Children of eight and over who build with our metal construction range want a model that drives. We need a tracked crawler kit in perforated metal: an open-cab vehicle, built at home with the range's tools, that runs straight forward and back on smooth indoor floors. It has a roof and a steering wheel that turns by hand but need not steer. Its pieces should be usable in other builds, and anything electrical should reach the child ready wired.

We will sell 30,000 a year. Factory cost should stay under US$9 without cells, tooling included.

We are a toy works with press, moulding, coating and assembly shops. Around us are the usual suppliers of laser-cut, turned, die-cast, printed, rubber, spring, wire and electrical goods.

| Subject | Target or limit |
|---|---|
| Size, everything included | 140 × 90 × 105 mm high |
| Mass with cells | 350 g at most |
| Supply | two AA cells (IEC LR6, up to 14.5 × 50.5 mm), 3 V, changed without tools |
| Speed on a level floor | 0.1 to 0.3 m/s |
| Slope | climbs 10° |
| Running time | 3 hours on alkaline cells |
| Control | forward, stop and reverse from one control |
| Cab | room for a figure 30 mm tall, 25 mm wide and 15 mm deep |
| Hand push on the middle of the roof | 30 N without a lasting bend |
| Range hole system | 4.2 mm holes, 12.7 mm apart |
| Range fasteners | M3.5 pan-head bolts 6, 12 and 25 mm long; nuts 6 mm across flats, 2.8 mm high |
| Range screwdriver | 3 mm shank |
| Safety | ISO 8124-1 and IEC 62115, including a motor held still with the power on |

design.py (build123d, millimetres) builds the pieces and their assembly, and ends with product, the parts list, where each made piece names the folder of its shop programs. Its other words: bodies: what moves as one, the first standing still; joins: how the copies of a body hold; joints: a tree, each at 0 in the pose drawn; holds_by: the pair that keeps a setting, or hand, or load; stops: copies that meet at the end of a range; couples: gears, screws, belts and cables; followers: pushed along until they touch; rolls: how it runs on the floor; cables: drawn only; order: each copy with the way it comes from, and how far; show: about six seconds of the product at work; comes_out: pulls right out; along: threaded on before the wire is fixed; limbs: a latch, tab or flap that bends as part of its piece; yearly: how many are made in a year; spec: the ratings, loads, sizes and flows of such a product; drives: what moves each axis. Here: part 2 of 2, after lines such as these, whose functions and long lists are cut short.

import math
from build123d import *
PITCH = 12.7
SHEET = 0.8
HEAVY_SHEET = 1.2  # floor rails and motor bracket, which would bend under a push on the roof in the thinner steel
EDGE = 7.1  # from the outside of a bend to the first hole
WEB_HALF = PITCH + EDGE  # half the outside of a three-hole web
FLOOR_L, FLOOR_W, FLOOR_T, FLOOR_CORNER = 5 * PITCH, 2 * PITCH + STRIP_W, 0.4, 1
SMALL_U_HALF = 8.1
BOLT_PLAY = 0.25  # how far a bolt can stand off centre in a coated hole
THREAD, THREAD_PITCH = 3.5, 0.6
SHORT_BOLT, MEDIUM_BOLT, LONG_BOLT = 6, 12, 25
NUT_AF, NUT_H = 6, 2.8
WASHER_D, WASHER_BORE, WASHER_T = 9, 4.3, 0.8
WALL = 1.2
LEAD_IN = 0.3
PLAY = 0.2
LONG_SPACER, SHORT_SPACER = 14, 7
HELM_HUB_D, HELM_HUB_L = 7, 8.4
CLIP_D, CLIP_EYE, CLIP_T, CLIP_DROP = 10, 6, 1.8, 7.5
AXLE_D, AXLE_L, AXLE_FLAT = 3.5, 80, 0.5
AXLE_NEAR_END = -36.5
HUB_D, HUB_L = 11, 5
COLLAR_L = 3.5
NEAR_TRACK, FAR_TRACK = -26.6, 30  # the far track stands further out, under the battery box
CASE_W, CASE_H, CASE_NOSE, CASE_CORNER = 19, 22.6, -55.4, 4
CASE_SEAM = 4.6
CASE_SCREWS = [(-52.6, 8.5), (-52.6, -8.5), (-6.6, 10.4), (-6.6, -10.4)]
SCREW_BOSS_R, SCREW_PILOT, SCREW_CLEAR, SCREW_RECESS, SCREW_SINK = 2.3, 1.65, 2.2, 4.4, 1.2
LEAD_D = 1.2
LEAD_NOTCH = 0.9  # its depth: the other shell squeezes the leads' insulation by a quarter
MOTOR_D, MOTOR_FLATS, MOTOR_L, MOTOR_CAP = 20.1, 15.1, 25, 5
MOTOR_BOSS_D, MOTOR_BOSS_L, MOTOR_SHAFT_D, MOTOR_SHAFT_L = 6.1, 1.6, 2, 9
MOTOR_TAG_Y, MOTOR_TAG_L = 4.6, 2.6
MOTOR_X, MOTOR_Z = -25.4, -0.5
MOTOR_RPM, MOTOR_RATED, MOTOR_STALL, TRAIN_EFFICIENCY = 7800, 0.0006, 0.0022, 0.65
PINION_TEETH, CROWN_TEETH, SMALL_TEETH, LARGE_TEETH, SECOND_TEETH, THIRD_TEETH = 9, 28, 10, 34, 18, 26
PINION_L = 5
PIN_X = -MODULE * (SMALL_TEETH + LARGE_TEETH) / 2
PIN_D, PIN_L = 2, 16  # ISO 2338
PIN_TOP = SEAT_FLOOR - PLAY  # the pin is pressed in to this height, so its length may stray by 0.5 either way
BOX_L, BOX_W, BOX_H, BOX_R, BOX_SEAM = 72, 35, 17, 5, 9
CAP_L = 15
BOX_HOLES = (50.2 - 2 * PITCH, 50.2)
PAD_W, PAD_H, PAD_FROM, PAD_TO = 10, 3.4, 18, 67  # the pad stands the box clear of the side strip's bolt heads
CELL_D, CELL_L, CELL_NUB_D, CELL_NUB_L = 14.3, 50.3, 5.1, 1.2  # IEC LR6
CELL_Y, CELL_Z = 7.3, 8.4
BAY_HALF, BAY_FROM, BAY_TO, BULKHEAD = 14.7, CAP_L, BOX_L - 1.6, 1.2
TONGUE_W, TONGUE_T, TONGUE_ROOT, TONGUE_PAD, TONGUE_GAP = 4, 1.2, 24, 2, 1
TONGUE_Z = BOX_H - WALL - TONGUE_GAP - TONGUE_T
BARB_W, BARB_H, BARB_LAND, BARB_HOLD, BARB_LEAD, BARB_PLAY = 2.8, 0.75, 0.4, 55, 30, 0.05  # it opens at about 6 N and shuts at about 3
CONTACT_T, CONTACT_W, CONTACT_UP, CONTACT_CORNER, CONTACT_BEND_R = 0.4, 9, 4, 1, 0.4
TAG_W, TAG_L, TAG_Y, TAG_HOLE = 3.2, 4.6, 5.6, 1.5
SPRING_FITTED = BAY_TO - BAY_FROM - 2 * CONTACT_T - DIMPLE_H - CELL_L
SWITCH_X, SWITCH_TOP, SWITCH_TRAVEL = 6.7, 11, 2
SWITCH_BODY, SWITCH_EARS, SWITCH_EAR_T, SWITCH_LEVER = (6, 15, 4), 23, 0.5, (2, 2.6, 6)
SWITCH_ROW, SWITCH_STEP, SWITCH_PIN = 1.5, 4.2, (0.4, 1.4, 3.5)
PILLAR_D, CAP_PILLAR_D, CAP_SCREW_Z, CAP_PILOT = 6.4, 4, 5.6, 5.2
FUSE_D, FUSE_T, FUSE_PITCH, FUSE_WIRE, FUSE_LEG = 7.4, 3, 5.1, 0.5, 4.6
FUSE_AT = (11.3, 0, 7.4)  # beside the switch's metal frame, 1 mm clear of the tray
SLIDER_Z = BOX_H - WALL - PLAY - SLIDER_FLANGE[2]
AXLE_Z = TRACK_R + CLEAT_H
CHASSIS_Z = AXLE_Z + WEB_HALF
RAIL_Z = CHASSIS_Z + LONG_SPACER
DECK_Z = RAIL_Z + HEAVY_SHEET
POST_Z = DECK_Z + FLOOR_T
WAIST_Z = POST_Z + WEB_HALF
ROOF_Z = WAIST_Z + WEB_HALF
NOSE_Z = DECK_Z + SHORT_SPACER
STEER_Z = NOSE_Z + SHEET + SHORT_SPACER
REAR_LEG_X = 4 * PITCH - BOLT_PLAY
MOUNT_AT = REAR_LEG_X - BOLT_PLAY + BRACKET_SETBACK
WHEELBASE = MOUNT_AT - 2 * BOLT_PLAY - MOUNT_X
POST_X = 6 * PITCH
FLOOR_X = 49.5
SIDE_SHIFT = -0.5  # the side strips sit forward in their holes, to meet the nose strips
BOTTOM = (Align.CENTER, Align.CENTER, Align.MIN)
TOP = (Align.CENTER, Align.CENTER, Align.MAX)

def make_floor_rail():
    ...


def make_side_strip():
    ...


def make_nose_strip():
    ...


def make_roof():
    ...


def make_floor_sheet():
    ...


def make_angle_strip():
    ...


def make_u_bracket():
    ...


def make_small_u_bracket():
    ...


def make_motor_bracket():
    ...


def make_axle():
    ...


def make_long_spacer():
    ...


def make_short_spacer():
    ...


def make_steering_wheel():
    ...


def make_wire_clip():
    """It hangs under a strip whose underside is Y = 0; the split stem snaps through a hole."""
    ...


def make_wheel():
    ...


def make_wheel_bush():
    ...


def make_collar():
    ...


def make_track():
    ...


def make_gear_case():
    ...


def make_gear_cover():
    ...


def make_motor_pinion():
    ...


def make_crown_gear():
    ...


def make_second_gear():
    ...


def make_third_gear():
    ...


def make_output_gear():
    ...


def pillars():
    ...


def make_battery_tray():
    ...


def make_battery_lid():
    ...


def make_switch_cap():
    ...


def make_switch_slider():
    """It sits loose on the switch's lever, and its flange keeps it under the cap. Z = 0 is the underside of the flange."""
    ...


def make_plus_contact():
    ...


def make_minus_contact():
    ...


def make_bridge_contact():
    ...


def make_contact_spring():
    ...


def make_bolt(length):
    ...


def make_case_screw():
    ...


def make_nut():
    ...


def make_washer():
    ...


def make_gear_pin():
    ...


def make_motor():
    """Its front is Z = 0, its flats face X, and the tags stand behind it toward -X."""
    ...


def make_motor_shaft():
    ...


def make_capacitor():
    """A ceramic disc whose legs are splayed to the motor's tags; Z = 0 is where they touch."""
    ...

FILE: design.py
def make_fuse():
    """A coated disc with its axis along X. One leg is bent to lie on the plus contact's tag, and the other to the switch's rear middle pin."""
    tag = CELL_Z + TAG_Y + CONTACT_T + FUSE_WIRE / 2 - FUSE_AT[2]
    back, pin = -FUSE_T / 2 - FUSE_WIRE, SWITCH_X + SWITCH_ROW + SWITCH_PIN[0] / 2 - FUSE_AT[0]
    legs = {FUSE_PITCH / 2: [(0, 0, 0), (0, FUSE_LEG, 0), (0, FUSE_LEG, tag - FUSE_PITCH / 2), (0, CELL_Y + TAG_W / 2, tag - FUSE_PITCH / 2)],
            -FUSE_PITCH / 2: [(0, 0, 0), (0, FUSE_LEG, 0), (back, FUSE_LEG, 0), (back, 0, 0), (pin, 0, 0)]}
    with BuildPart() as fuse:
        Cylinder(FUSE_D / 2, FUSE_T, rotation=(0, 90, 0))
        fillet(fuse.edges().filter_by(GeomType.CIRCLE), 1)
        for level, corners in legs.items():
            with BuildLine() as leg:
                FilletPolyline(*[(x, y, level + z) for x, y, z in corners], radius=FUSE_WIRE)
            with BuildSketch(Plane.XZ):
                with Locations((0, level)):
                    Circle(FUSE_WIRE / 2)
            sweep(path=leg.line)
    return fuse.part


def switch_pins():
    return [(row * SWITCH_ROW, step * SWITCH_STEP) for row in (-1, 1) for step in (-1, 0, 1)]


def make_switch():
    """Z = 0 is the top of its frame."""
    with BuildPart() as switch:
        Box(*SWITCH_BODY, align=TOP)
        with BuildSketch():
            SlotCenterToCenter(SWITCH_EARS, 5, rotation=90)
            with GridLocations(1, SWITCH_EARS, 1, 2):
                Circle(SCREW_CLEAR / 2, mode=Mode.SUBTRACT)
        extrude(amount=-SWITCH_EAR_T)
        Box(SWITCH_LEVER[0] + 0.1, SWITCH_LEVER[1] + 2 * SWITCH_TRAVEL, 2, align=TOP, mode=Mode.SUBTRACT)
        with Locations(*[(x, y, -SWITCH_BODY[2]) for x, y in switch_pins()]):
            Box(*SWITCH_PIN, align=TOP)
    return switch.part


def make_switch_lever():
    with BuildPart() as lever:
        with Locations((0, 0, -2)):
            Box(*SWITCH_LEVER[:2], SWITCH_LEVER[2] + 2, align=BOTTOM)
    return lever.part


def make_cell():
    with BuildPart() as cell:
        Cylinder(CELL_D / 2, CELL_L - CELL_NUB_L, align=BOTTOM)
        chamfer(cell.edges().filter_by(GeomType.CIRCLE), 0.4)
        Cylinder(CELL_NUB_D / 2, CELL_L, align=BOTTOM)
    return cell.part


# ---------------------------------------------------------------- places

UP, DOWN, NEAR, FAR, FRONT, REAR = (0, 0, 1), (0, 0, -1), (0, -1, 0), (0, 1, 0), (-1, 0, 0), (1, 0, 0)
SIDES = (-1, 1)  # near, far


def facing(at, z_dir, x_dir=None):
    return Plane(origin=at, z_dir=z_dir, x_dir=x_dir or (UP if z_dir[0] else REAR)).location


GEARBOX = facing((WHEELBASE, 0, AXLE_Z), NEAR)
MOTOR = GEARBOX * facing((MOTOR_X, 0, MOTOR_Z), REAR, DOWN)
BOX_Z = POST_Z + EDGE
BOX_FOOT = WEB_HALF + WASHER_T
BOX = facing((POST_X - BOX_HOLES[1], BOX_FOOT + PAD_H, BOX_Z), FAR)
HELM_AT = (EDGE - PITCH, 0, STEER_Z + SMALL_U_HALF)
CLIP_AT = (PITCH, 0, NOSE_Z)

# A nose strip lies midway between its two bolts, each of which sits off centre in its holes
NOSE_LOW, NOSE_HIGH = Vector(-PITCH, 0, NOSE_Z + EDGE), Vector(SIDE_SHIFT, 0, WAIST_Z)
NOSE_WAY = (NOSE_HIGH - NOSE_LOW).normalized()
NOSE_SLACK = NOSE_WAY * ((NOSE_HIGH - NOSE_LOW).length - PITCH) / 4
NOSE_FOOT, NOSE_HEAD = NOSE_LOW + NOSE_SLACK, NOSE_HIGH - NOSE_SLACK
SKIN = WEB_HALF + WASHER_T + SHEET  # the outside of the side strips

# Each bolted joint: the bolt's length, where its head bears, the way the head faces, and the thickness it clamps
BOLTED = {
    **{("front leg", s): (LONG_BOLT, (0, s * PITCH, DECK_Z), UP, LONG_SPACER + SHEET + HEAVY_SHEET) for s in SIDES},
    **{("rear leg", s): (LONG_BOLT, (REAR_LEG_X, s * PITCH, POST_Z + extra), UP, LONG_SPACER + 2 * HEAVY_SHEET + FLOOR_T + extra)
       for s, extra in zip(SIDES, (0, SHEET))},  # the far one also holds the battery box's bracket
    **{("motor", s): (LONG_BOLT, (MOUNT_AT - BOLT_PLAY, CASE_W / 2 + HEAVY_SHEET, AXLE_Z + s * PITCH / 2), FAR, CASE_W + 2 * HEAVY_SHEET) for s in SIDES},
    **{("nose", s): (MEDIUM_BOLT, (-PITCH, s * PITCH, NOSE_Z + SHEET), UP, SHORT_SPACER + SHEET + HEAVY_SHEET) for s in SIDES},
    **{("dash", s): (MEDIUM_BOLT, (PITCH, s * PITCH, NOSE_Z + SHEET), UP, SHORT_SPACER + SHEET + HEAVY_SHEET) for s in SIDES},
    ("column", 0): (MEDIUM_BOLT, (-PITCH, 0, STEER_Z + SHEET), UP, SHORT_SPACER + 2 * SHEET),
    ("helm", 0): (MEDIUM_BOLT, (HELM_AT[0] + HELM_HUB_L, 0, HELM_AT[2]), REAR, HELM_HUB_L + SHEET),
    ("box", -1): (SHORT_BOLT, (POST_X - 2 * PITCH, BOX_FOOT + WALL, BOX_Z), FAR, WALL + SHEET),
    ("box", 1): (SHORT_BOLT, (POST_X, BOX_FOOT + WALL, BOX_Z), FAR, WALL + WASHER_T + SHEET),
    **{("post foot", s): (SHORT_BOLT, (POST_X, s * PITCH, POST_Z + SHEET), UP, SHEET + HEAVY_SHEET + FLOOR_T) for s in SIDES},
    **{("nose foot", s): (SHORT_BOLT, (NOSE_FOOT.X, s * (WEB_HALF + SHEET), NOSE_FOOT.Z), (0, s, 0), 2 * SHEET) for s in SIDES},
    **{("nose head", s): (SHORT_BOLT, (NOSE_HEAD.X, s * SKIN, NOSE_HEAD.Z), (0, s, 0), 2 * SHEET) for s in SIDES},
    **{("waist", s): (SHORT_BOLT, (2 * PITCH + SIDE_SHIFT / 2, s * SKIN, WAIST_Z), (0, s, 0), 2 * SHEET + WASHER_T) for s in SIDES},
    **{("post", s): (SHORT_BOLT, (POST_X + SIDE_SHIFT / 2, s * SKIN, WAIST_Z), (0, s, 0), 2 * SHEET + WASHER_T) for s in SIDES},
    **{("roof", s): (SHORT_BOLT, (POST_X, s * PITCH, ROOF_Z + SHEET), UP, 2 * SHEET) for s in SIDES},
    ("roof", 0): (SHORT_BOLT, (2 * PITCH, 0, ROOF_Z + SHEET), UP, 2 * SHEET),
}
BOLT_NAMES = {SHORT_BOLT: "Short bolt", MEDIUM_BOLT: "Medium bolt", LONG_BOLT: "Long bolt"}


def bolt_name(joint):
    return "Steering bolt" if joint == ("helm", 0) else BOLT_NAMES[BOLTED[joint][0]]


def bolt_places(name):
    return [facing(at, way) * Rot(0, 0, 40) for joint, (_, at, way, _) in BOLTED.items() if bolt_name(joint) == name]


def nut_places():
    return [facing(at, way) * Pos(0, 0, -grip - NUT_H) for _, at, way, grip in BOLTED.values()]


def washer_places():
    packing = [facing((x + SIDE_SHIFT / 2, s * WEB_HALF, WAIST_Z), (0, s, 0)) for x in (2 * PITCH, POST_X) for s in SIDES]
    return packing + [facing((POST_X, WEB_HALF, BOX_Z), FAR)]


def wheel_places():
    return [facing((x, y, AXLE_Z), way, x_dir) for x in (0, WHEELBASE) for y, way, x_dir in ((NEAR_TRACK, NEAR, REAR), (FAR_TRACK, FAR, FRONT))]


if __name__ == "__main__":
    rail, side_strip, nose_strip = make_floor_rail(), make_side_strip(), make_nose_strip()
    angle_strip, u_bracket, small_u_bracket = make_angle_strip(), make_u_bracket(), make_small_u_bracket()
    long_spacer, short_spacer, axle = make_long_spacer(), make_short_spacer(), make_axle()
    wheel, bush, collar, track = make_wheel(), make_wheel_bush(), make_collar(), make_track()
    short_bolt, medium_bolt, long_bolt = make_bolt(SHORT_BOLT), make_bolt(MEDIUM_BOLT), make_bolt(LONG_BOLT)
    nut, washer, case_screw, cell, spring = make_nut(), make_washer(), make_case_screw(), make_cell(), make_contact_spring()
    assembly = Compound(children=[
        *[Location((3 * PITCH, s * PITCH, RAIL_Z)) * rail for s in SIDES],  # Floor rail
        Location((FLOOR_X, 0, DECK_Z)) * make_floor_sheet(),  # Floor sheet-1
        facing((0, 0, CHASSIS_Z), DOWN) * u_bracket,  # U-bracket-1
        facing((2 * PITCH, 0, ROOF_Z), DOWN) * u_bracket,  # U-bracket-2
        facing((MOUNT_AT, 0, CHASSIS_Z), DOWN) * make_motor_bracket(),  # Motor bracket-1
        *[Location((x, 0, NOSE_Z)) * angle_strip for x in (-PITCH, PITCH)],  # Angle strip
        *[facing((POST_X, s * WEB_HALF, WAIST_Z), (0, -s, 0)) * angle_strip for s in SIDES],  # Angle strip
        *[facing(NOSE_HEAD - NOSE_SLACK + (0, s * WEB_HALF, 0), (0, s, 0), NOSE_WAY) * nose_strip for s in SIDES],  # Nose strip
        *[facing((3 * PITCH + SIDE_SHIFT, s * (SKIN - SHEET), WAIST_Z), (0, s, 0)) * side_strip for s in SIDES],  # Side strip
        Location((3 * PITCH, 0, ROOF_Z)) * make_roof(),  # Roof-1
        facing(HELM_AT, FRONT, FAR) * small_u_bracket,  # Small U-bracket-1
        Location((REAR_LEG_X, BOX_FOOT - SMALL_U_HALF, POST_Z)) * small_u_bracket,  # Small U-bracket-2
        facing(HELM_AT, REAR) * make_steering_wheel(),  # Steering wheel-1
        facing(CLIP_AT, REAR, FAR) * Pos(0, 0, -CLIP_T / 2) * make_wire_clip(),  # Wire clip-1
        *[Location((x, s * PITCH, CHASSIS_Z)) * long_spacer for x in (0, REAR_LEG_X) for s in SIDES],  # Long spacer
        facing((WHEELBASE, NEAR_TRACK + HUB_L / 2, AXLE_Z), FAR) * long_spacer,  # Long spacer-5
        facing((WHEELBASE, FAR_TRACK - HUB_L / 2 - COLLAR_L, AXLE_Z), NEAR) * long_spacer,  # Long spacer-6
        *[Location((x, s * PITCH, DECK_Z)) * short_spacer for x in (-PITCH, PITCH) for s in SIDES],  # Short spacer
        Location((-PITCH, 0, NOSE_Z + SHEET)) * short_spacer,  # Short spacer-5
        facing((0, FAR_TRACK - HUB_L / 2, AXLE_Z), NEAR) * short_spacer,  # Short spacer-6
        *[facing((x, AXLE_NEAR_END + AXLE_L, AXLE_Z), NEAR) * axle for x in (0, WHEELBASE)],  # Axle
        *[place * wheel for place in wheel_places()],  # Wheel
        *[place * bush for place in wheel_places()],  # Wheel bush
        facing((0, -WEB_HALF - LEAD_IN - COLLAR_L / 2, AXLE_Z), NEAR) * collar,  # Collar-1
        facing((WHEELBASE, FAR_TRACK - (HUB_L + COLLAR_L) / 2, AXLE_Z), NEAR) * collar,  # Collar-2
        *[facing((WHEELBASE / 2, y, AXLE_Z), NEAR) * track for y in (NEAR_TRACK, FAR_TRACK)],  # Track
        GEARBOX * make_gear_case(),  # Gear case-1
        GEARBOX * make_gear_cover(),  # Gear cover-1
        *[GEARBOX * Pos(x, y, CASE_W / 2 - SCREW_SINK) * case_screw for x, y in CASE_SCREWS],  # Case screw
        MOTOR * make_motor(),  # Motor-1
        MOTOR * make_motor_shaft(),  # Motor shaft-1
        MOTOR * Pos(0, 0, MOTOR_SHAFT_L - PINION_L) * make_motor_pinion(),  # Motor pinion-1
        GEARBOX * Pos(MOTOR_X - MOTOR_L - MOTOR_TAG_L + 0.8, 0, MOTOR_Z + CASE_SEAM - LEAD_D / 2 - 1) * make_capacitor(),  # Capacitor-1
        GEARBOX * Pos(PIN_X, 0, PIN_TOP - PIN_L) * make_gear_pin(),  # Gear pin-1
        GEARBOX * Pos(PIN_X, 0, 0) * make_crown_gear(),  # Crown gear-1
        GEARBOX * make_second_gear(),  # Second gear-1
        GEARBOX * Pos(PIN_X, 0, 0) * make_third_gear(),  # Third gear-1
        GEARBOX * make_output_gear(),  # Output gear-1
        BOX * make_battery_tray(),  # Battery tray-1
        BOX * make_battery_lid(),  # Battery lid-1
        BOX * make_switch_cap(),  # Switch cap-1
        *[BOX * facing((x, y, CAP_SCREW_Z), DOWN) * case_screw for x, y in pillars()],  # Case screw
        BOX * Pos(SWITCH_X, 0, SWITCH_TOP) * make_switch(),  # Switch-1
        BOX * Pos(SWITCH_X, 0, SWITCH_TOP) * make_switch_lever(),  # Switch lever-1
        BOX * Pos(SWITCH_X, 0, SLIDER_Z) * make_switch_slider(),  # Switch slider-1
        BOX * Pos(*FUSE_AT) * make_fuse(),  # Fuse-1
        BOX * facing((BAY_FROM, CELL_Y, CELL_Z), REAR, FAR) * make_plus_contact(),  # Plus contact-1
        BOX * facing((BAY_FROM, -CELL_Y, CELL_Z), REAR, FAR) * make_minus_contact(),  # Minus contact-1
        BOX * facing((BAY_TO, 0, CELL_Z), FRONT, NEAR) * make_bridge_contact(),  # Bridge contact-1
        BOX * facing((BAY_FROM + CONTACT_T, -CELL_Y, CELL_Z), REAR) * spring,  # Contact spring-1
        BOX * facing((BAY_TO - CONTACT_T, CELL_Y, CELL_Z), FRONT) * spring,  # Contact spring-2
        BOX * facing((BAY_FROM + CONTACT_T + SPRING_FITTED, -CELL_Y, CELL_Z), REAR) * cell,  # Cell-1
        BOX * facing((BAY_TO - CONTACT_T - SPRING_FITTED, CELL_Y, CELL_Z), FRONT) * cell,  # Cell-2
        *[place * short_bolt for place in bolt_places("Short bolt")],  # Short bolt
        *[place * medium_bolt for place in bolt_places("Medium bolt")],  # Medium bolt
        bolt_places("Steering bolt")[0] * make_bolt(MEDIUM_BOLT),  # Steering bolt-1
        *[place * long_bolt for place in bolt_places("Long bolt")],  # Long bolt
        *[place * nut for place in nut_places()],  # Nut
        *[place * washer for place in washer_places()],  # Washer
    ])


# ---------------------------------------------------------------- the product

def made(name, material, finish, **more):
    return {name: {"folder": name.lower().replace(" ", "_").replace("-", "_"), "material": material, "finish": finish, **more}}


def bought_bolt(name, length, extra=""):
    thread = {"male": True, "d": THREAD, "pitch": THREAD_PITCH, "from": [0, 0, 0], "to": [0, 0, -length]}
    return {name: {"bought": f"pan head screw JIS B1111 M3.5x{length}, cross recess{extra}", "material": "steel", "finish": "zinc steel", "threads": [thread]}}


def bolt_of(joint):
    name = bolt_name(joint)
    return f"{name}-{[j for j in BOLTED if bolt_name(j) == name].index(joint) + 1}"


def nut_of(joint):
    return f"Nut-{list(BOLTED).index(joint) + 1}"


def put(copies, way, travel):
    return {"put": copies.split(", "), "from": list(way), "travel": travel}


def bolts_in(*joints):
    return [put(bolt_of(j), BOLTED[j][2], BOLTED[j][0] + 1) for j in joints]


def nuts_on(*joints):
    return [put(nut_of(j), [-v for v in BOLTED[j][2]], BOLTED[j][0] - BOLTED[j][3] + 1) for j in joints]


def both(name):
    return [(name, s) for s in SIDES]


def bolted(*joints):
    return bolts_in(*joints) + nuts_on(*joints)


def side_wall(side):
    """The strip takes its three bolts, and the bolts take the packing washers, before all go onto the frame together."""
    k, outward, inward = SIDES.index(side) + 1, (0, side, 0), (0, -side, 0)
    joints = [(name, side) for name in ("nose head", "waist", "post")]
    steps = [put(f"Side strip-{k}", outward, 10), *bolts_in(*joints), put(f"Washer-{k}, Washer-{k + 2}", inward, SHORT_BOLT)]
    return [{"group": f"wall {k}", "steps": steps}, put(f"@wall {k}", outward, 10), *nuts_on(*joints)]


def point(frame, x, y, z):
    return [round(v, 2) for v in (frame * Pos(x, y, z)).position]


def stop(frame, at, way):
    """A point of a cable and its direction there, given in a unit's own frame."""
    return ["frame", point(frame, *at), [round(v, 3) for v in ((frame * Pos(*way)).position - frame.position).normalized()]]


def hinge(name, at, axis=FAR, **more):
    return {"name": name, "type": "hinge", "on": "frame", "moves": name, "at": list(at), "axis": list(axis), **more}


STEEL, GREY, BLACK, ORANGE = "steel DC01", "#b4b4b2 paint", "#1c1c1c paint", "#f5a823 paint"
MOTOR_NAME = f"small brushed DC motor 130, 3 V, {MOTOR_RPM} rpm, knurled shaft"
SWITCH_NAME = "slide switch DPDT on-off-on, 15 x 6 with ears, 6 V 1.5 A"
RATIO = CROWN_TEETH / PINION_TEETH * (LARGE_TEETH / SMALL_TEETH) ** 2 * THIRD_TEETH / SECOND_TEETH
PIN_AT, REAR_AT = point(GEARBOX, PIN_X, 0, 0), point(GEARBOX, 0, 0, 0)
WORLD = Location()
PIN_TIP = SWITCH_TOP - SWITCH_BODY[2] - SWITCH_PIN[2]

def motor_lead(side, finish):
    """From the switch, out of the box, down behind the far wall, through the clip and round to the motor's tag."""
    apart, ring = side * (LEAD_D / 2 + 0.05), NOSE_Z - CLIP_DROP - 1
    return {"d": LEAD_D, "finish": finish, "through": [
        stop(BOX, (SWITCH_X - SWITCH_ROW - 0.2, side * SWITCH_STEP, PIN_TIP + 1), (-1, -side * 1.3, 0.7)),
        stop(BOX, (0.6, apart, BOX_SEAM - LEAD_NOTCH / 2), FRONT),
        stop(WORLD, (19.5 + apart, 33, 49.5), DOWN),
        stop(WORLD, (14 + apart, 22, 40.5), (-0.5, -1, 0)),
        stop(WORLD, (6 + apart, 6 + apart, 43.5), (-0.1, -1, 0.7)),
        stop(WORLD, (PITCH, apart, ring), (1, 0, -0.25)),
        stop(WORLD, (22, apart, 38), DOWN),
        stop(WORLD, (17, apart - 2, 24), (-0.1, -0.2, -1)),
        stop(GEARBOX, (CASE_NOSE + 0.6, apart, CASE_SEAM - LEAD_NOTCH / 2), REAR),
        stop(GEARBOX, (MOTOR_X - MOTOR_L - 1.2, side * (MOTOR_TAG_Y - 0.2), CASE_SEAM - LEAD_D / 2), (0.15, side, 0)),
    ]}


def minus_lead():
    """From the minus contact's tag, under the switch, up to its front middle pin."""
    return {"d": 0.8, "finish": "black plastic", "through": [
        stop(BOX, (BAY_FROM - TAG_L + TAG_HOLE, -CELL_Y, CELL_Z + TAG_Y), DOWN),
        stop(BOX, (BAY_FROM - TAG_L + TAG_HOLE, -CELL_Y, 6.4), (-0.2, 0.2, -1)),
        stop(BOX, (SWITCH_X + 1.5, -3, 2), (-1, 0.8, 0)),
        stop(BOX, (SWITCH_X - SWITCH_ROW, 0, PIN_TIP), (-0.3, 0.3, 1)),
    ]}


def cross_link(side):
    """A sleeved link between opposite end pins of the switch."""
    z = PIN_TIP + 2 + side * 0.5
    way = (SWITCH_ROW, -side * SWITCH_STEP, 0)
    return {"d": 0.6, "finish": "yellow plastic", "through": [
        stop(BOX, (SWITCH_X - SWITCH_ROW + 0.2, side * SWITCH_STEP, z), way), stop(BOX, (SWITCH_X + SWITCH_ROW - 0.2, -side * SWITCH_STEP, z), way)]}


CABLES = [motor_lead(1, "red plastic"), motor_lead(-1, "white plastic"), minus_lead(), cross_link(1), cross_link(-1)]

product = {
    "name": "Tracked crawler from a metal construction set",
    "yearly": 30000,
    "pieces": {
        **made("Roof", STEEL, "#2a5fb8 paint"),
        **made("Floor rail", STEEL, GREY),
        **made("Side strip", STEEL, ORANGE),
        **made("Nose strip", STEEL, GREY),
        **made("Angle strip", STEEL, GREY),
        **made("U-bracket", STEEL, BLACK),
        **made("Motor bracket", STEEL, BLACK),
        **made("Small U-bracket", STEEL, BLACK),
        **made("Floor sheet", "PP", "#17901f plastic"),
        **made("Long spacer", "ABS", "#c81414 plastic"),
        **made("Short spacer", "ABS", "black plastic"),
        **made("Steering wheel", "ABS", "black plastic"),
        **made("Wire clip", "PA6", "white plastic"),
        **made("Axle", "cold-heading steel C10C", "nickel"),
        **made("Wheel", "ABS", "#149a1e plastic"),
        **made("Wheel bush", "rubber NR", "black rubber"),
        **made("Collar", "rubber NR", "black rubber"),
        **made("Track", "rubber NR", "black rubber"),
        **made("Gear case", "ABS", "#ece21a plastic"),
        **made("Gear cover", "ABS", "#ece21a plastic"),
        **made("Motor pinion", "acetal (POM)", "white plastic"),
        **made("Crown gear", "PA6", "white plastic"),
        **made("Second gear", "acetal (POM)", "white plastic"),
        **made("Third gear", "PA6", "white plastic"),
        **made("Output gear", "acetal (POM)", "white plastic"),
        **made("Battery tray", "ABS", "black plastic"),
        **made("Battery lid", "ABS", "black plastic"),
        **made("Switch cap", "ABS", "#d8201c plastic"),
        **made("Switch slider", "ABS", "black plastic"),
        **made("Plus contact", "brass C260", "nickel"),
        **made("Minus contact", "brass C260", "nickel"),
        **made("Bridge contact", "brass C260", "nickel"),
        **made("Contact spring", "spring steel", "nickel"),
        **bought_bolt("Short bolt", SHORT_BOLT),
        **bought_bolt("Medium bolt", MEDIUM_BOLT),
        **bought_bolt("Long bolt", LONG_BOLT),
        **bought_bolt("Steering bolt", MEDIUM_BOLT, ", with nylon locking patch"),  # the patch keeps the wheel from unscrewing it
        "Nut": {"bought": "hexagon nut DIN 934 M3.5", "material": "steel", "finish": "zinc steel",
                "threads": [{"male": False, "d": THREAD, "pitch": THREAD_PITCH, "from": [0, 0, 0], "to": [0, 0, NUT_H]}]},
        "Washer": {"bought": "ISO7089 M4"},
        "Case screw": {"bought": "TAPPING 2x10"},
        "Gear pin": {"bought": "ISO2338 2x16"},
        "Cell": {"bought": "CELL AA", "grams": 23},
        "Motor": {"bought": MOTOR_NAME, "material": "steel", "finish": "zinc steel", "grams": 16.6},
        "Motor shaft": {"bought": MOTOR_NAME, "material": "steel", "finish": "steel", "grams": 0.3},
        "Capacitor": {"bought": "ceramic disc capacitor 100 nF 50 V", "material": "ceramic", "finish": "#c87828 plastic", "grams": 0.1},
        "Fuse": {"bought": "resettable fuse, radial PTC 60 V, 0.7 ohm, holds 0.4 A, trips at 0.8 A", "material": "plastic", "finish": "#d8b020 plastic", "grams": 0.3},
        "Switch": {"bought": SWITCH_NAME, "material": "zinc steel", "finish": "zinc steel", "grams": 1.6},
        "Switch lever": {"bought": SWITCH_NAME, "material": "pom", "finish": "black plastic", "grams": 0.1},
    },
    "bodies": {
        "frame": [],
        "rear axle": ["Axle-2", "Output gear-1", "Wheel-3", "Wheel-4", "Wheel bush-3", "Wheel bush-4", "Collar-2", "Long spacer-5", "Long spacer-6"],
        "front axle": ["Axle-1", "Wheel-1", "Wheel-2", "Wheel bush-1", "Wheel bush-2", "Collar-1", "Short spacer-6"],
        "third gear": ["Third gear-1"],
        "second gear": ["Second gear-1"],
        "crown gear": ["Crown gear-1"],
        "rotor": ["Motor shaft-1", "Motor pinion-1"],
        "steering wheel": ["Steering wheel-1"],
        "switch": ["Switch lever-1", "Switch slider-1"],
        "battery lid": ["Battery lid-1"],
    },
    "joins": [
        *[[f"Wheel bush-{k}", f"Wheel-{k}", "press"] for k in (1, 2, 3, 4)],
        *[[f"Wheel bush-{k}", f"Axle-{(k + 1) // 2}", "press"] for k in (1, 2, 3, 4)],
        ["Collar-1", "Axle-1", "press"], ["Collar-2", "Axle-2", "press"],
        ["Motor pinion-1", "Motor shaft-1", "press"],
        ["Capacitor-1", "Motor-1", "solder"],
        ["Gear pin-1", "Gear case-1", "press"],
        ["Fuse-1", "Plus contact-1", "solder"], ["Fuse-1", "Switch-1", "solder"],
        ["Bridge contact-1", "Battery tray-1", "snap"],
        # Each spring stands over the collar of its plate, and its end coil is soldered all round
        ["Contact spring-1", "Minus contact-1", "solder"], ["Contact spring-2", "Bridge contact-1", "solder"],
        ["Wire clip-1", "Angle strip-2", "snap"],
    ],
    "joints": [
        hinge("rear axle", REAR_AT),
        hinge("front axle", (0, 0, AXLE_Z)),
        hinge("third gear", PIN_AT),
        hinge("second gear", REAR_AT),
        hinge("crown gear", PIN_AT),
        hinge("rotor", point(MOTOR, 0, 0, 0), REAR),
        hinge("steering wheel", HELM_AT, REAR, holds_by=["Steering wheel-1", bolt_of(("helm", 0))]),
        {"name": "switch", "type": "slide", "on": "frame", "moves": "switch", "at": point(BOX, SWITCH_X, 0, SWITCH_TOP), "axis": list(UP),
         "range": [-SWITCH_TRAVEL, SWITCH_TRAVEL], "holds_by": ["Switch lever-1", "Switch-1"]},
        {"name": "battery lid", "type": "slide", "on": "frame", "moves": "battery lid", "at": point(BOX, BOX_L / 2, 0, BOX_SEAM), "axis": list(REAR),
         "range": [0, BOX_L - CAP_L + 1], "comes_out": True, "holds_by": ["Battery lid-1", "Battery tray-1"]},
    ],
    "limbs": [{"name": "lid catch", "of": "Battery lid-1", "at": point(BOX, TONGUE_ROOT, 0, TONGUE_Z + TONGUE_T / 2), "axis": list(DOWN), "range": [0, 4.2],
               "box": [[0, -TONGUE_W, TONGUE_Z - 2 * BARB_H], [TONGUE_ROOT - PLAY, TONGUE_W, TONGUE_Z + TONGUE_T + TONGUE_GAP / 2]]}],
    "followers": [{"joint": "lid catch", "between": ["Battery lid-1", "Battery tray-1"], "toward": -1}],
    "stops": [
        {"joint": "switch", "at": -SWITCH_TRAVEL, "between": ["Switch lever-1", "Switch-1"]},
        {"joint": "switch", "at": SWITCH_TRAVEL, "between": ["Switch lever-1", "Switch-1"]},
        {"joint": "battery lid", "at": 0, "between": ["Battery lid-1", "Switch cap-1"]},
    ],
    # The gears, their pin and the output hub's two seats are greased; the hub turns at 150 rpm
    "couples": [
        {"follows": "third gear", "drive": "rear axle", "ratio": -LARGE_TEETH / SMALL_TEETH, "between": ["Third gear-1", "Output gear-1"]},
        {"follows": "second gear", "drive": "third gear", "ratio": -THIRD_TEETH / SECOND_TEETH, "between": ["Second gear-1", "Third gear-1"]},
        {"follows": "crown gear", "drive": "second gear", "ratio": -LARGE_TEETH / SMALL_TEETH, "between": ["Crown gear-1", "Second gear-1"]},
        {"follows": "rotor", "drive": "crown gear", "ratio": CROWN_TEETH / PINION_TEETH, "between": ["Motor pinion-1", "Crown gear-1"]},
        {"follows": "front axle", "drive": "rear axle", "between": ["Wheel-3", "Wheel-1"], "belt": "Track-1"},
        {"follows": "front axle", "drive": "rear axle", "between": ["Wheel-4", "Wheel-2"], "belt": "Track-2"},
    ],
    "drives": [{"joint": "rear axle", "by": ["Motor-1", "Motor shaft-1"], "rated": round(MOTOR_RATED * RATIO * TRAIN_EFFICIENCY, 3),
                "peak": round(MOTOR_STALL * RATIO * TRAIN_EFFICIENCY, 3), "speed": round(6 * MOTOR_RPM / RATIO)}],
    # It runs on its tracks, which lie between these wheels and the floor
    "rolls": {"along": list(FRONT), "wheels": [["rear axle", "Wheel-3"], ["front axle", "Wheel-1"]], "driven_by": "rear axle"},
    # Supply: two AA cells in series, 3 V, 0.28 A on a level floor and 0.38 A at the rated torque, which the fuse holds.
    # The tagged contacts feed the switch's two middle pins, the plus one through the fuse; its end pins are linked crosswise,
    # and the front pair goes by the red and the white lead to the motor's tags.
    # The fuse cuts a short circuit. Stalled, the 3 ohm motor draws 0.75 A (1 A alone), which trips most fuses of a lot, and which it bears under the rest.
    # The switch's centre position opens both poles and is the stop. There is no board, brake, encoder or sensor.
    "cables": CABLES,
    # The switch gets its links, leads and fuse on the bench; once it is in the tray, only the two tags, which lie on top, are left to solder.
    # The set's screwdriver has a 3 mm shank, which reaches the column and post-foot bolts through the hole in the leg above each.
    # Gear motor and battery box come from the works closed and joined by their leads; here each is built where it is needed
    "order": [
        put("Floor rail-1, Floor rail-2", UP, 10),
        put("Floor sheet-1", UP, 10),
        put("Small U-bracket-2", UP, 10),
        *bolts_in(*both("front leg"), *both("rear leg")),
        put("Long spacer-1, Long spacer-2, Long spacer-3, Long spacer-4", DOWN, LONG_BOLT),
        put("U-bracket-1, Motor bracket-1", DOWN, 12),
        *nuts_on(*both("front leg"), *both("rear leg")),
        put("Short spacer-1, Short spacer-2, Short spacer-3, Short spacer-4", UP, 10),
        put("Angle strip-1, Angle strip-2", UP, 10),
        *bolted(*both("nose"), *both("dash")),
        put("Wire clip-1", DOWN, 15),
        {"group": "steering", "steps": [
            put("Small U-bracket-1", UP, 10),
            {"put": [bolt_of(("column", 0))], "path": [[0, 0, MEDIUM_BOLT + 0.15], [-12, 0, 0]]},
            put("Steering wheel-1", REAR, 10),
            *bolts_in(("helm", 0)),
            put(nut_of(("helm", 0)), FRONT, 15),
            put("Short spacer-5", DOWN, MEDIUM_BOLT),
        ]},
        put("@steering", UP, 20),
        *nuts_on(("column", 0)),
        put("Angle strip-3, Angle strip-4", UP, 10),
        *bolted(*both("post foot")),
        put("Nose strip-1", NEAR, 10), put("Nose strip-2", FAR, 10),
        *bolted(*both("nose foot")),
        {"group": "roof", "steps": [put("U-bracket-2", DOWN, 10), put("Roof-1", UP, 10), *bolted(("roof", 0))]},
        put("@roof", UP, 30),
        *bolted(*both("roof")),
        *side_wall(-1), *side_wall(1),
        {"group": "gear motor", "steps": [
            put("Gear case-1", FAR, 10),
            put("Gear pin-1", NEAR, 20),
            put("Crown gear-1", NEAR, 20),
            {"group": "motor", "steps": [put("Motor-1, Motor shaft-1", NEAR, 10), put("Motor pinion-1", REAR, 10), put("Capacitor-1", FAR, 10)]},
            put("@motor", NEAR, 20),
            put("Second gear-1", NEAR, 20),
            put("Third gear-1", NEAR, 20),
            put("Output gear-1", NEAR, 20),
            put("Gear cover-1", NEAR, 10),
            put("Case screw-1, Case screw-2, Case screw-3, Case screw-4", NEAR, 10),
        ]},
        put("@gear motor", DOWN, 30),
        *bolted(*both("motor")),
        {"group": "battery box", "steps": [
            put("Battery tray-1", NEAR, 10),
            {"group": "minus", "steps": [put("Minus contact-1", FRONT, 10), put("Contact spring-1", REAR, 5)]},
            {"group": "bridge", "steps": [put("Bridge contact-1", REAR, 10), put("Contact spring-2", FRONT, 5)]},
            put("@minus", FAR, 20), put("@bridge", FAR, 20), put("Plus contact-1", FAR, 20),
            {"group": "wired switch", "steps": [put("Switch-1, Switch lever-1", FAR, 10), put("Fuse-1", REAR, 10)]},
            put("@wired switch", FAR, 20),
            put("Switch slider-1", FAR, 10),
            put("Switch cap-1", FAR, 15),
            put("Case screw-5, Case screw-6", NEAR, 20),
            *bolts_in(*both("box")),
            put("Washer-5", NEAR, SHORT_BOLT),
        ]},
        put("@battery box", FAR, 15),
        *nuts_on(*both("box")),
        put("Cell-1", FAR, 20), put("Cell-2", FAR, 20),
        put("Battery lid-1", REAR, BOX_L),
        put("Axle-1, Axle-2", NEAR, AXLE_L),
        put("Collar-1, Long spacer-5", NEAR, 30),
        put("Short spacer-6, Long spacer-6", FAR, 40),
        put("Collar-2", FAR, 25),
        *[step for k, way in ((1, NEAR), (2, FAR), (3, NEAR), (4, FAR)) for step in (
            {"group": f"wheel {k}", "steps": [put(f"Wheel-{k}", way, 10), put(f"Wheel bush-{k}", way, 10)]}, put(f"@wheel {k}", way, 25))],
        put("Track-1", NEAR, 20), put("Track-2", FAR, 20),  # each is stretched over its two wheels, not pushed on straight
    ],
    "show": [
        {"move": {"switch": SWITCH_TRAVEL}, "seconds": 0.4},
        {"move": {"rear axle": -720}, "seconds": 2, "steady": True},
        {"move": {"switch": -SWITCH_TRAVEL, "steering wheel": 120}, "seconds": 0.8},
        {"move": {"rear axle": 0}, "seconds": 2, "steady": True},
        {"move": {"switch": 0, "steering wheel": 0}, "seconds": 0.8},
    ],
    "spec": {"grams": 297, "volts": 3, "size": [122, 80, 92]},  # the mass with cells is an estimate, the middle of 267 to 327 g
}
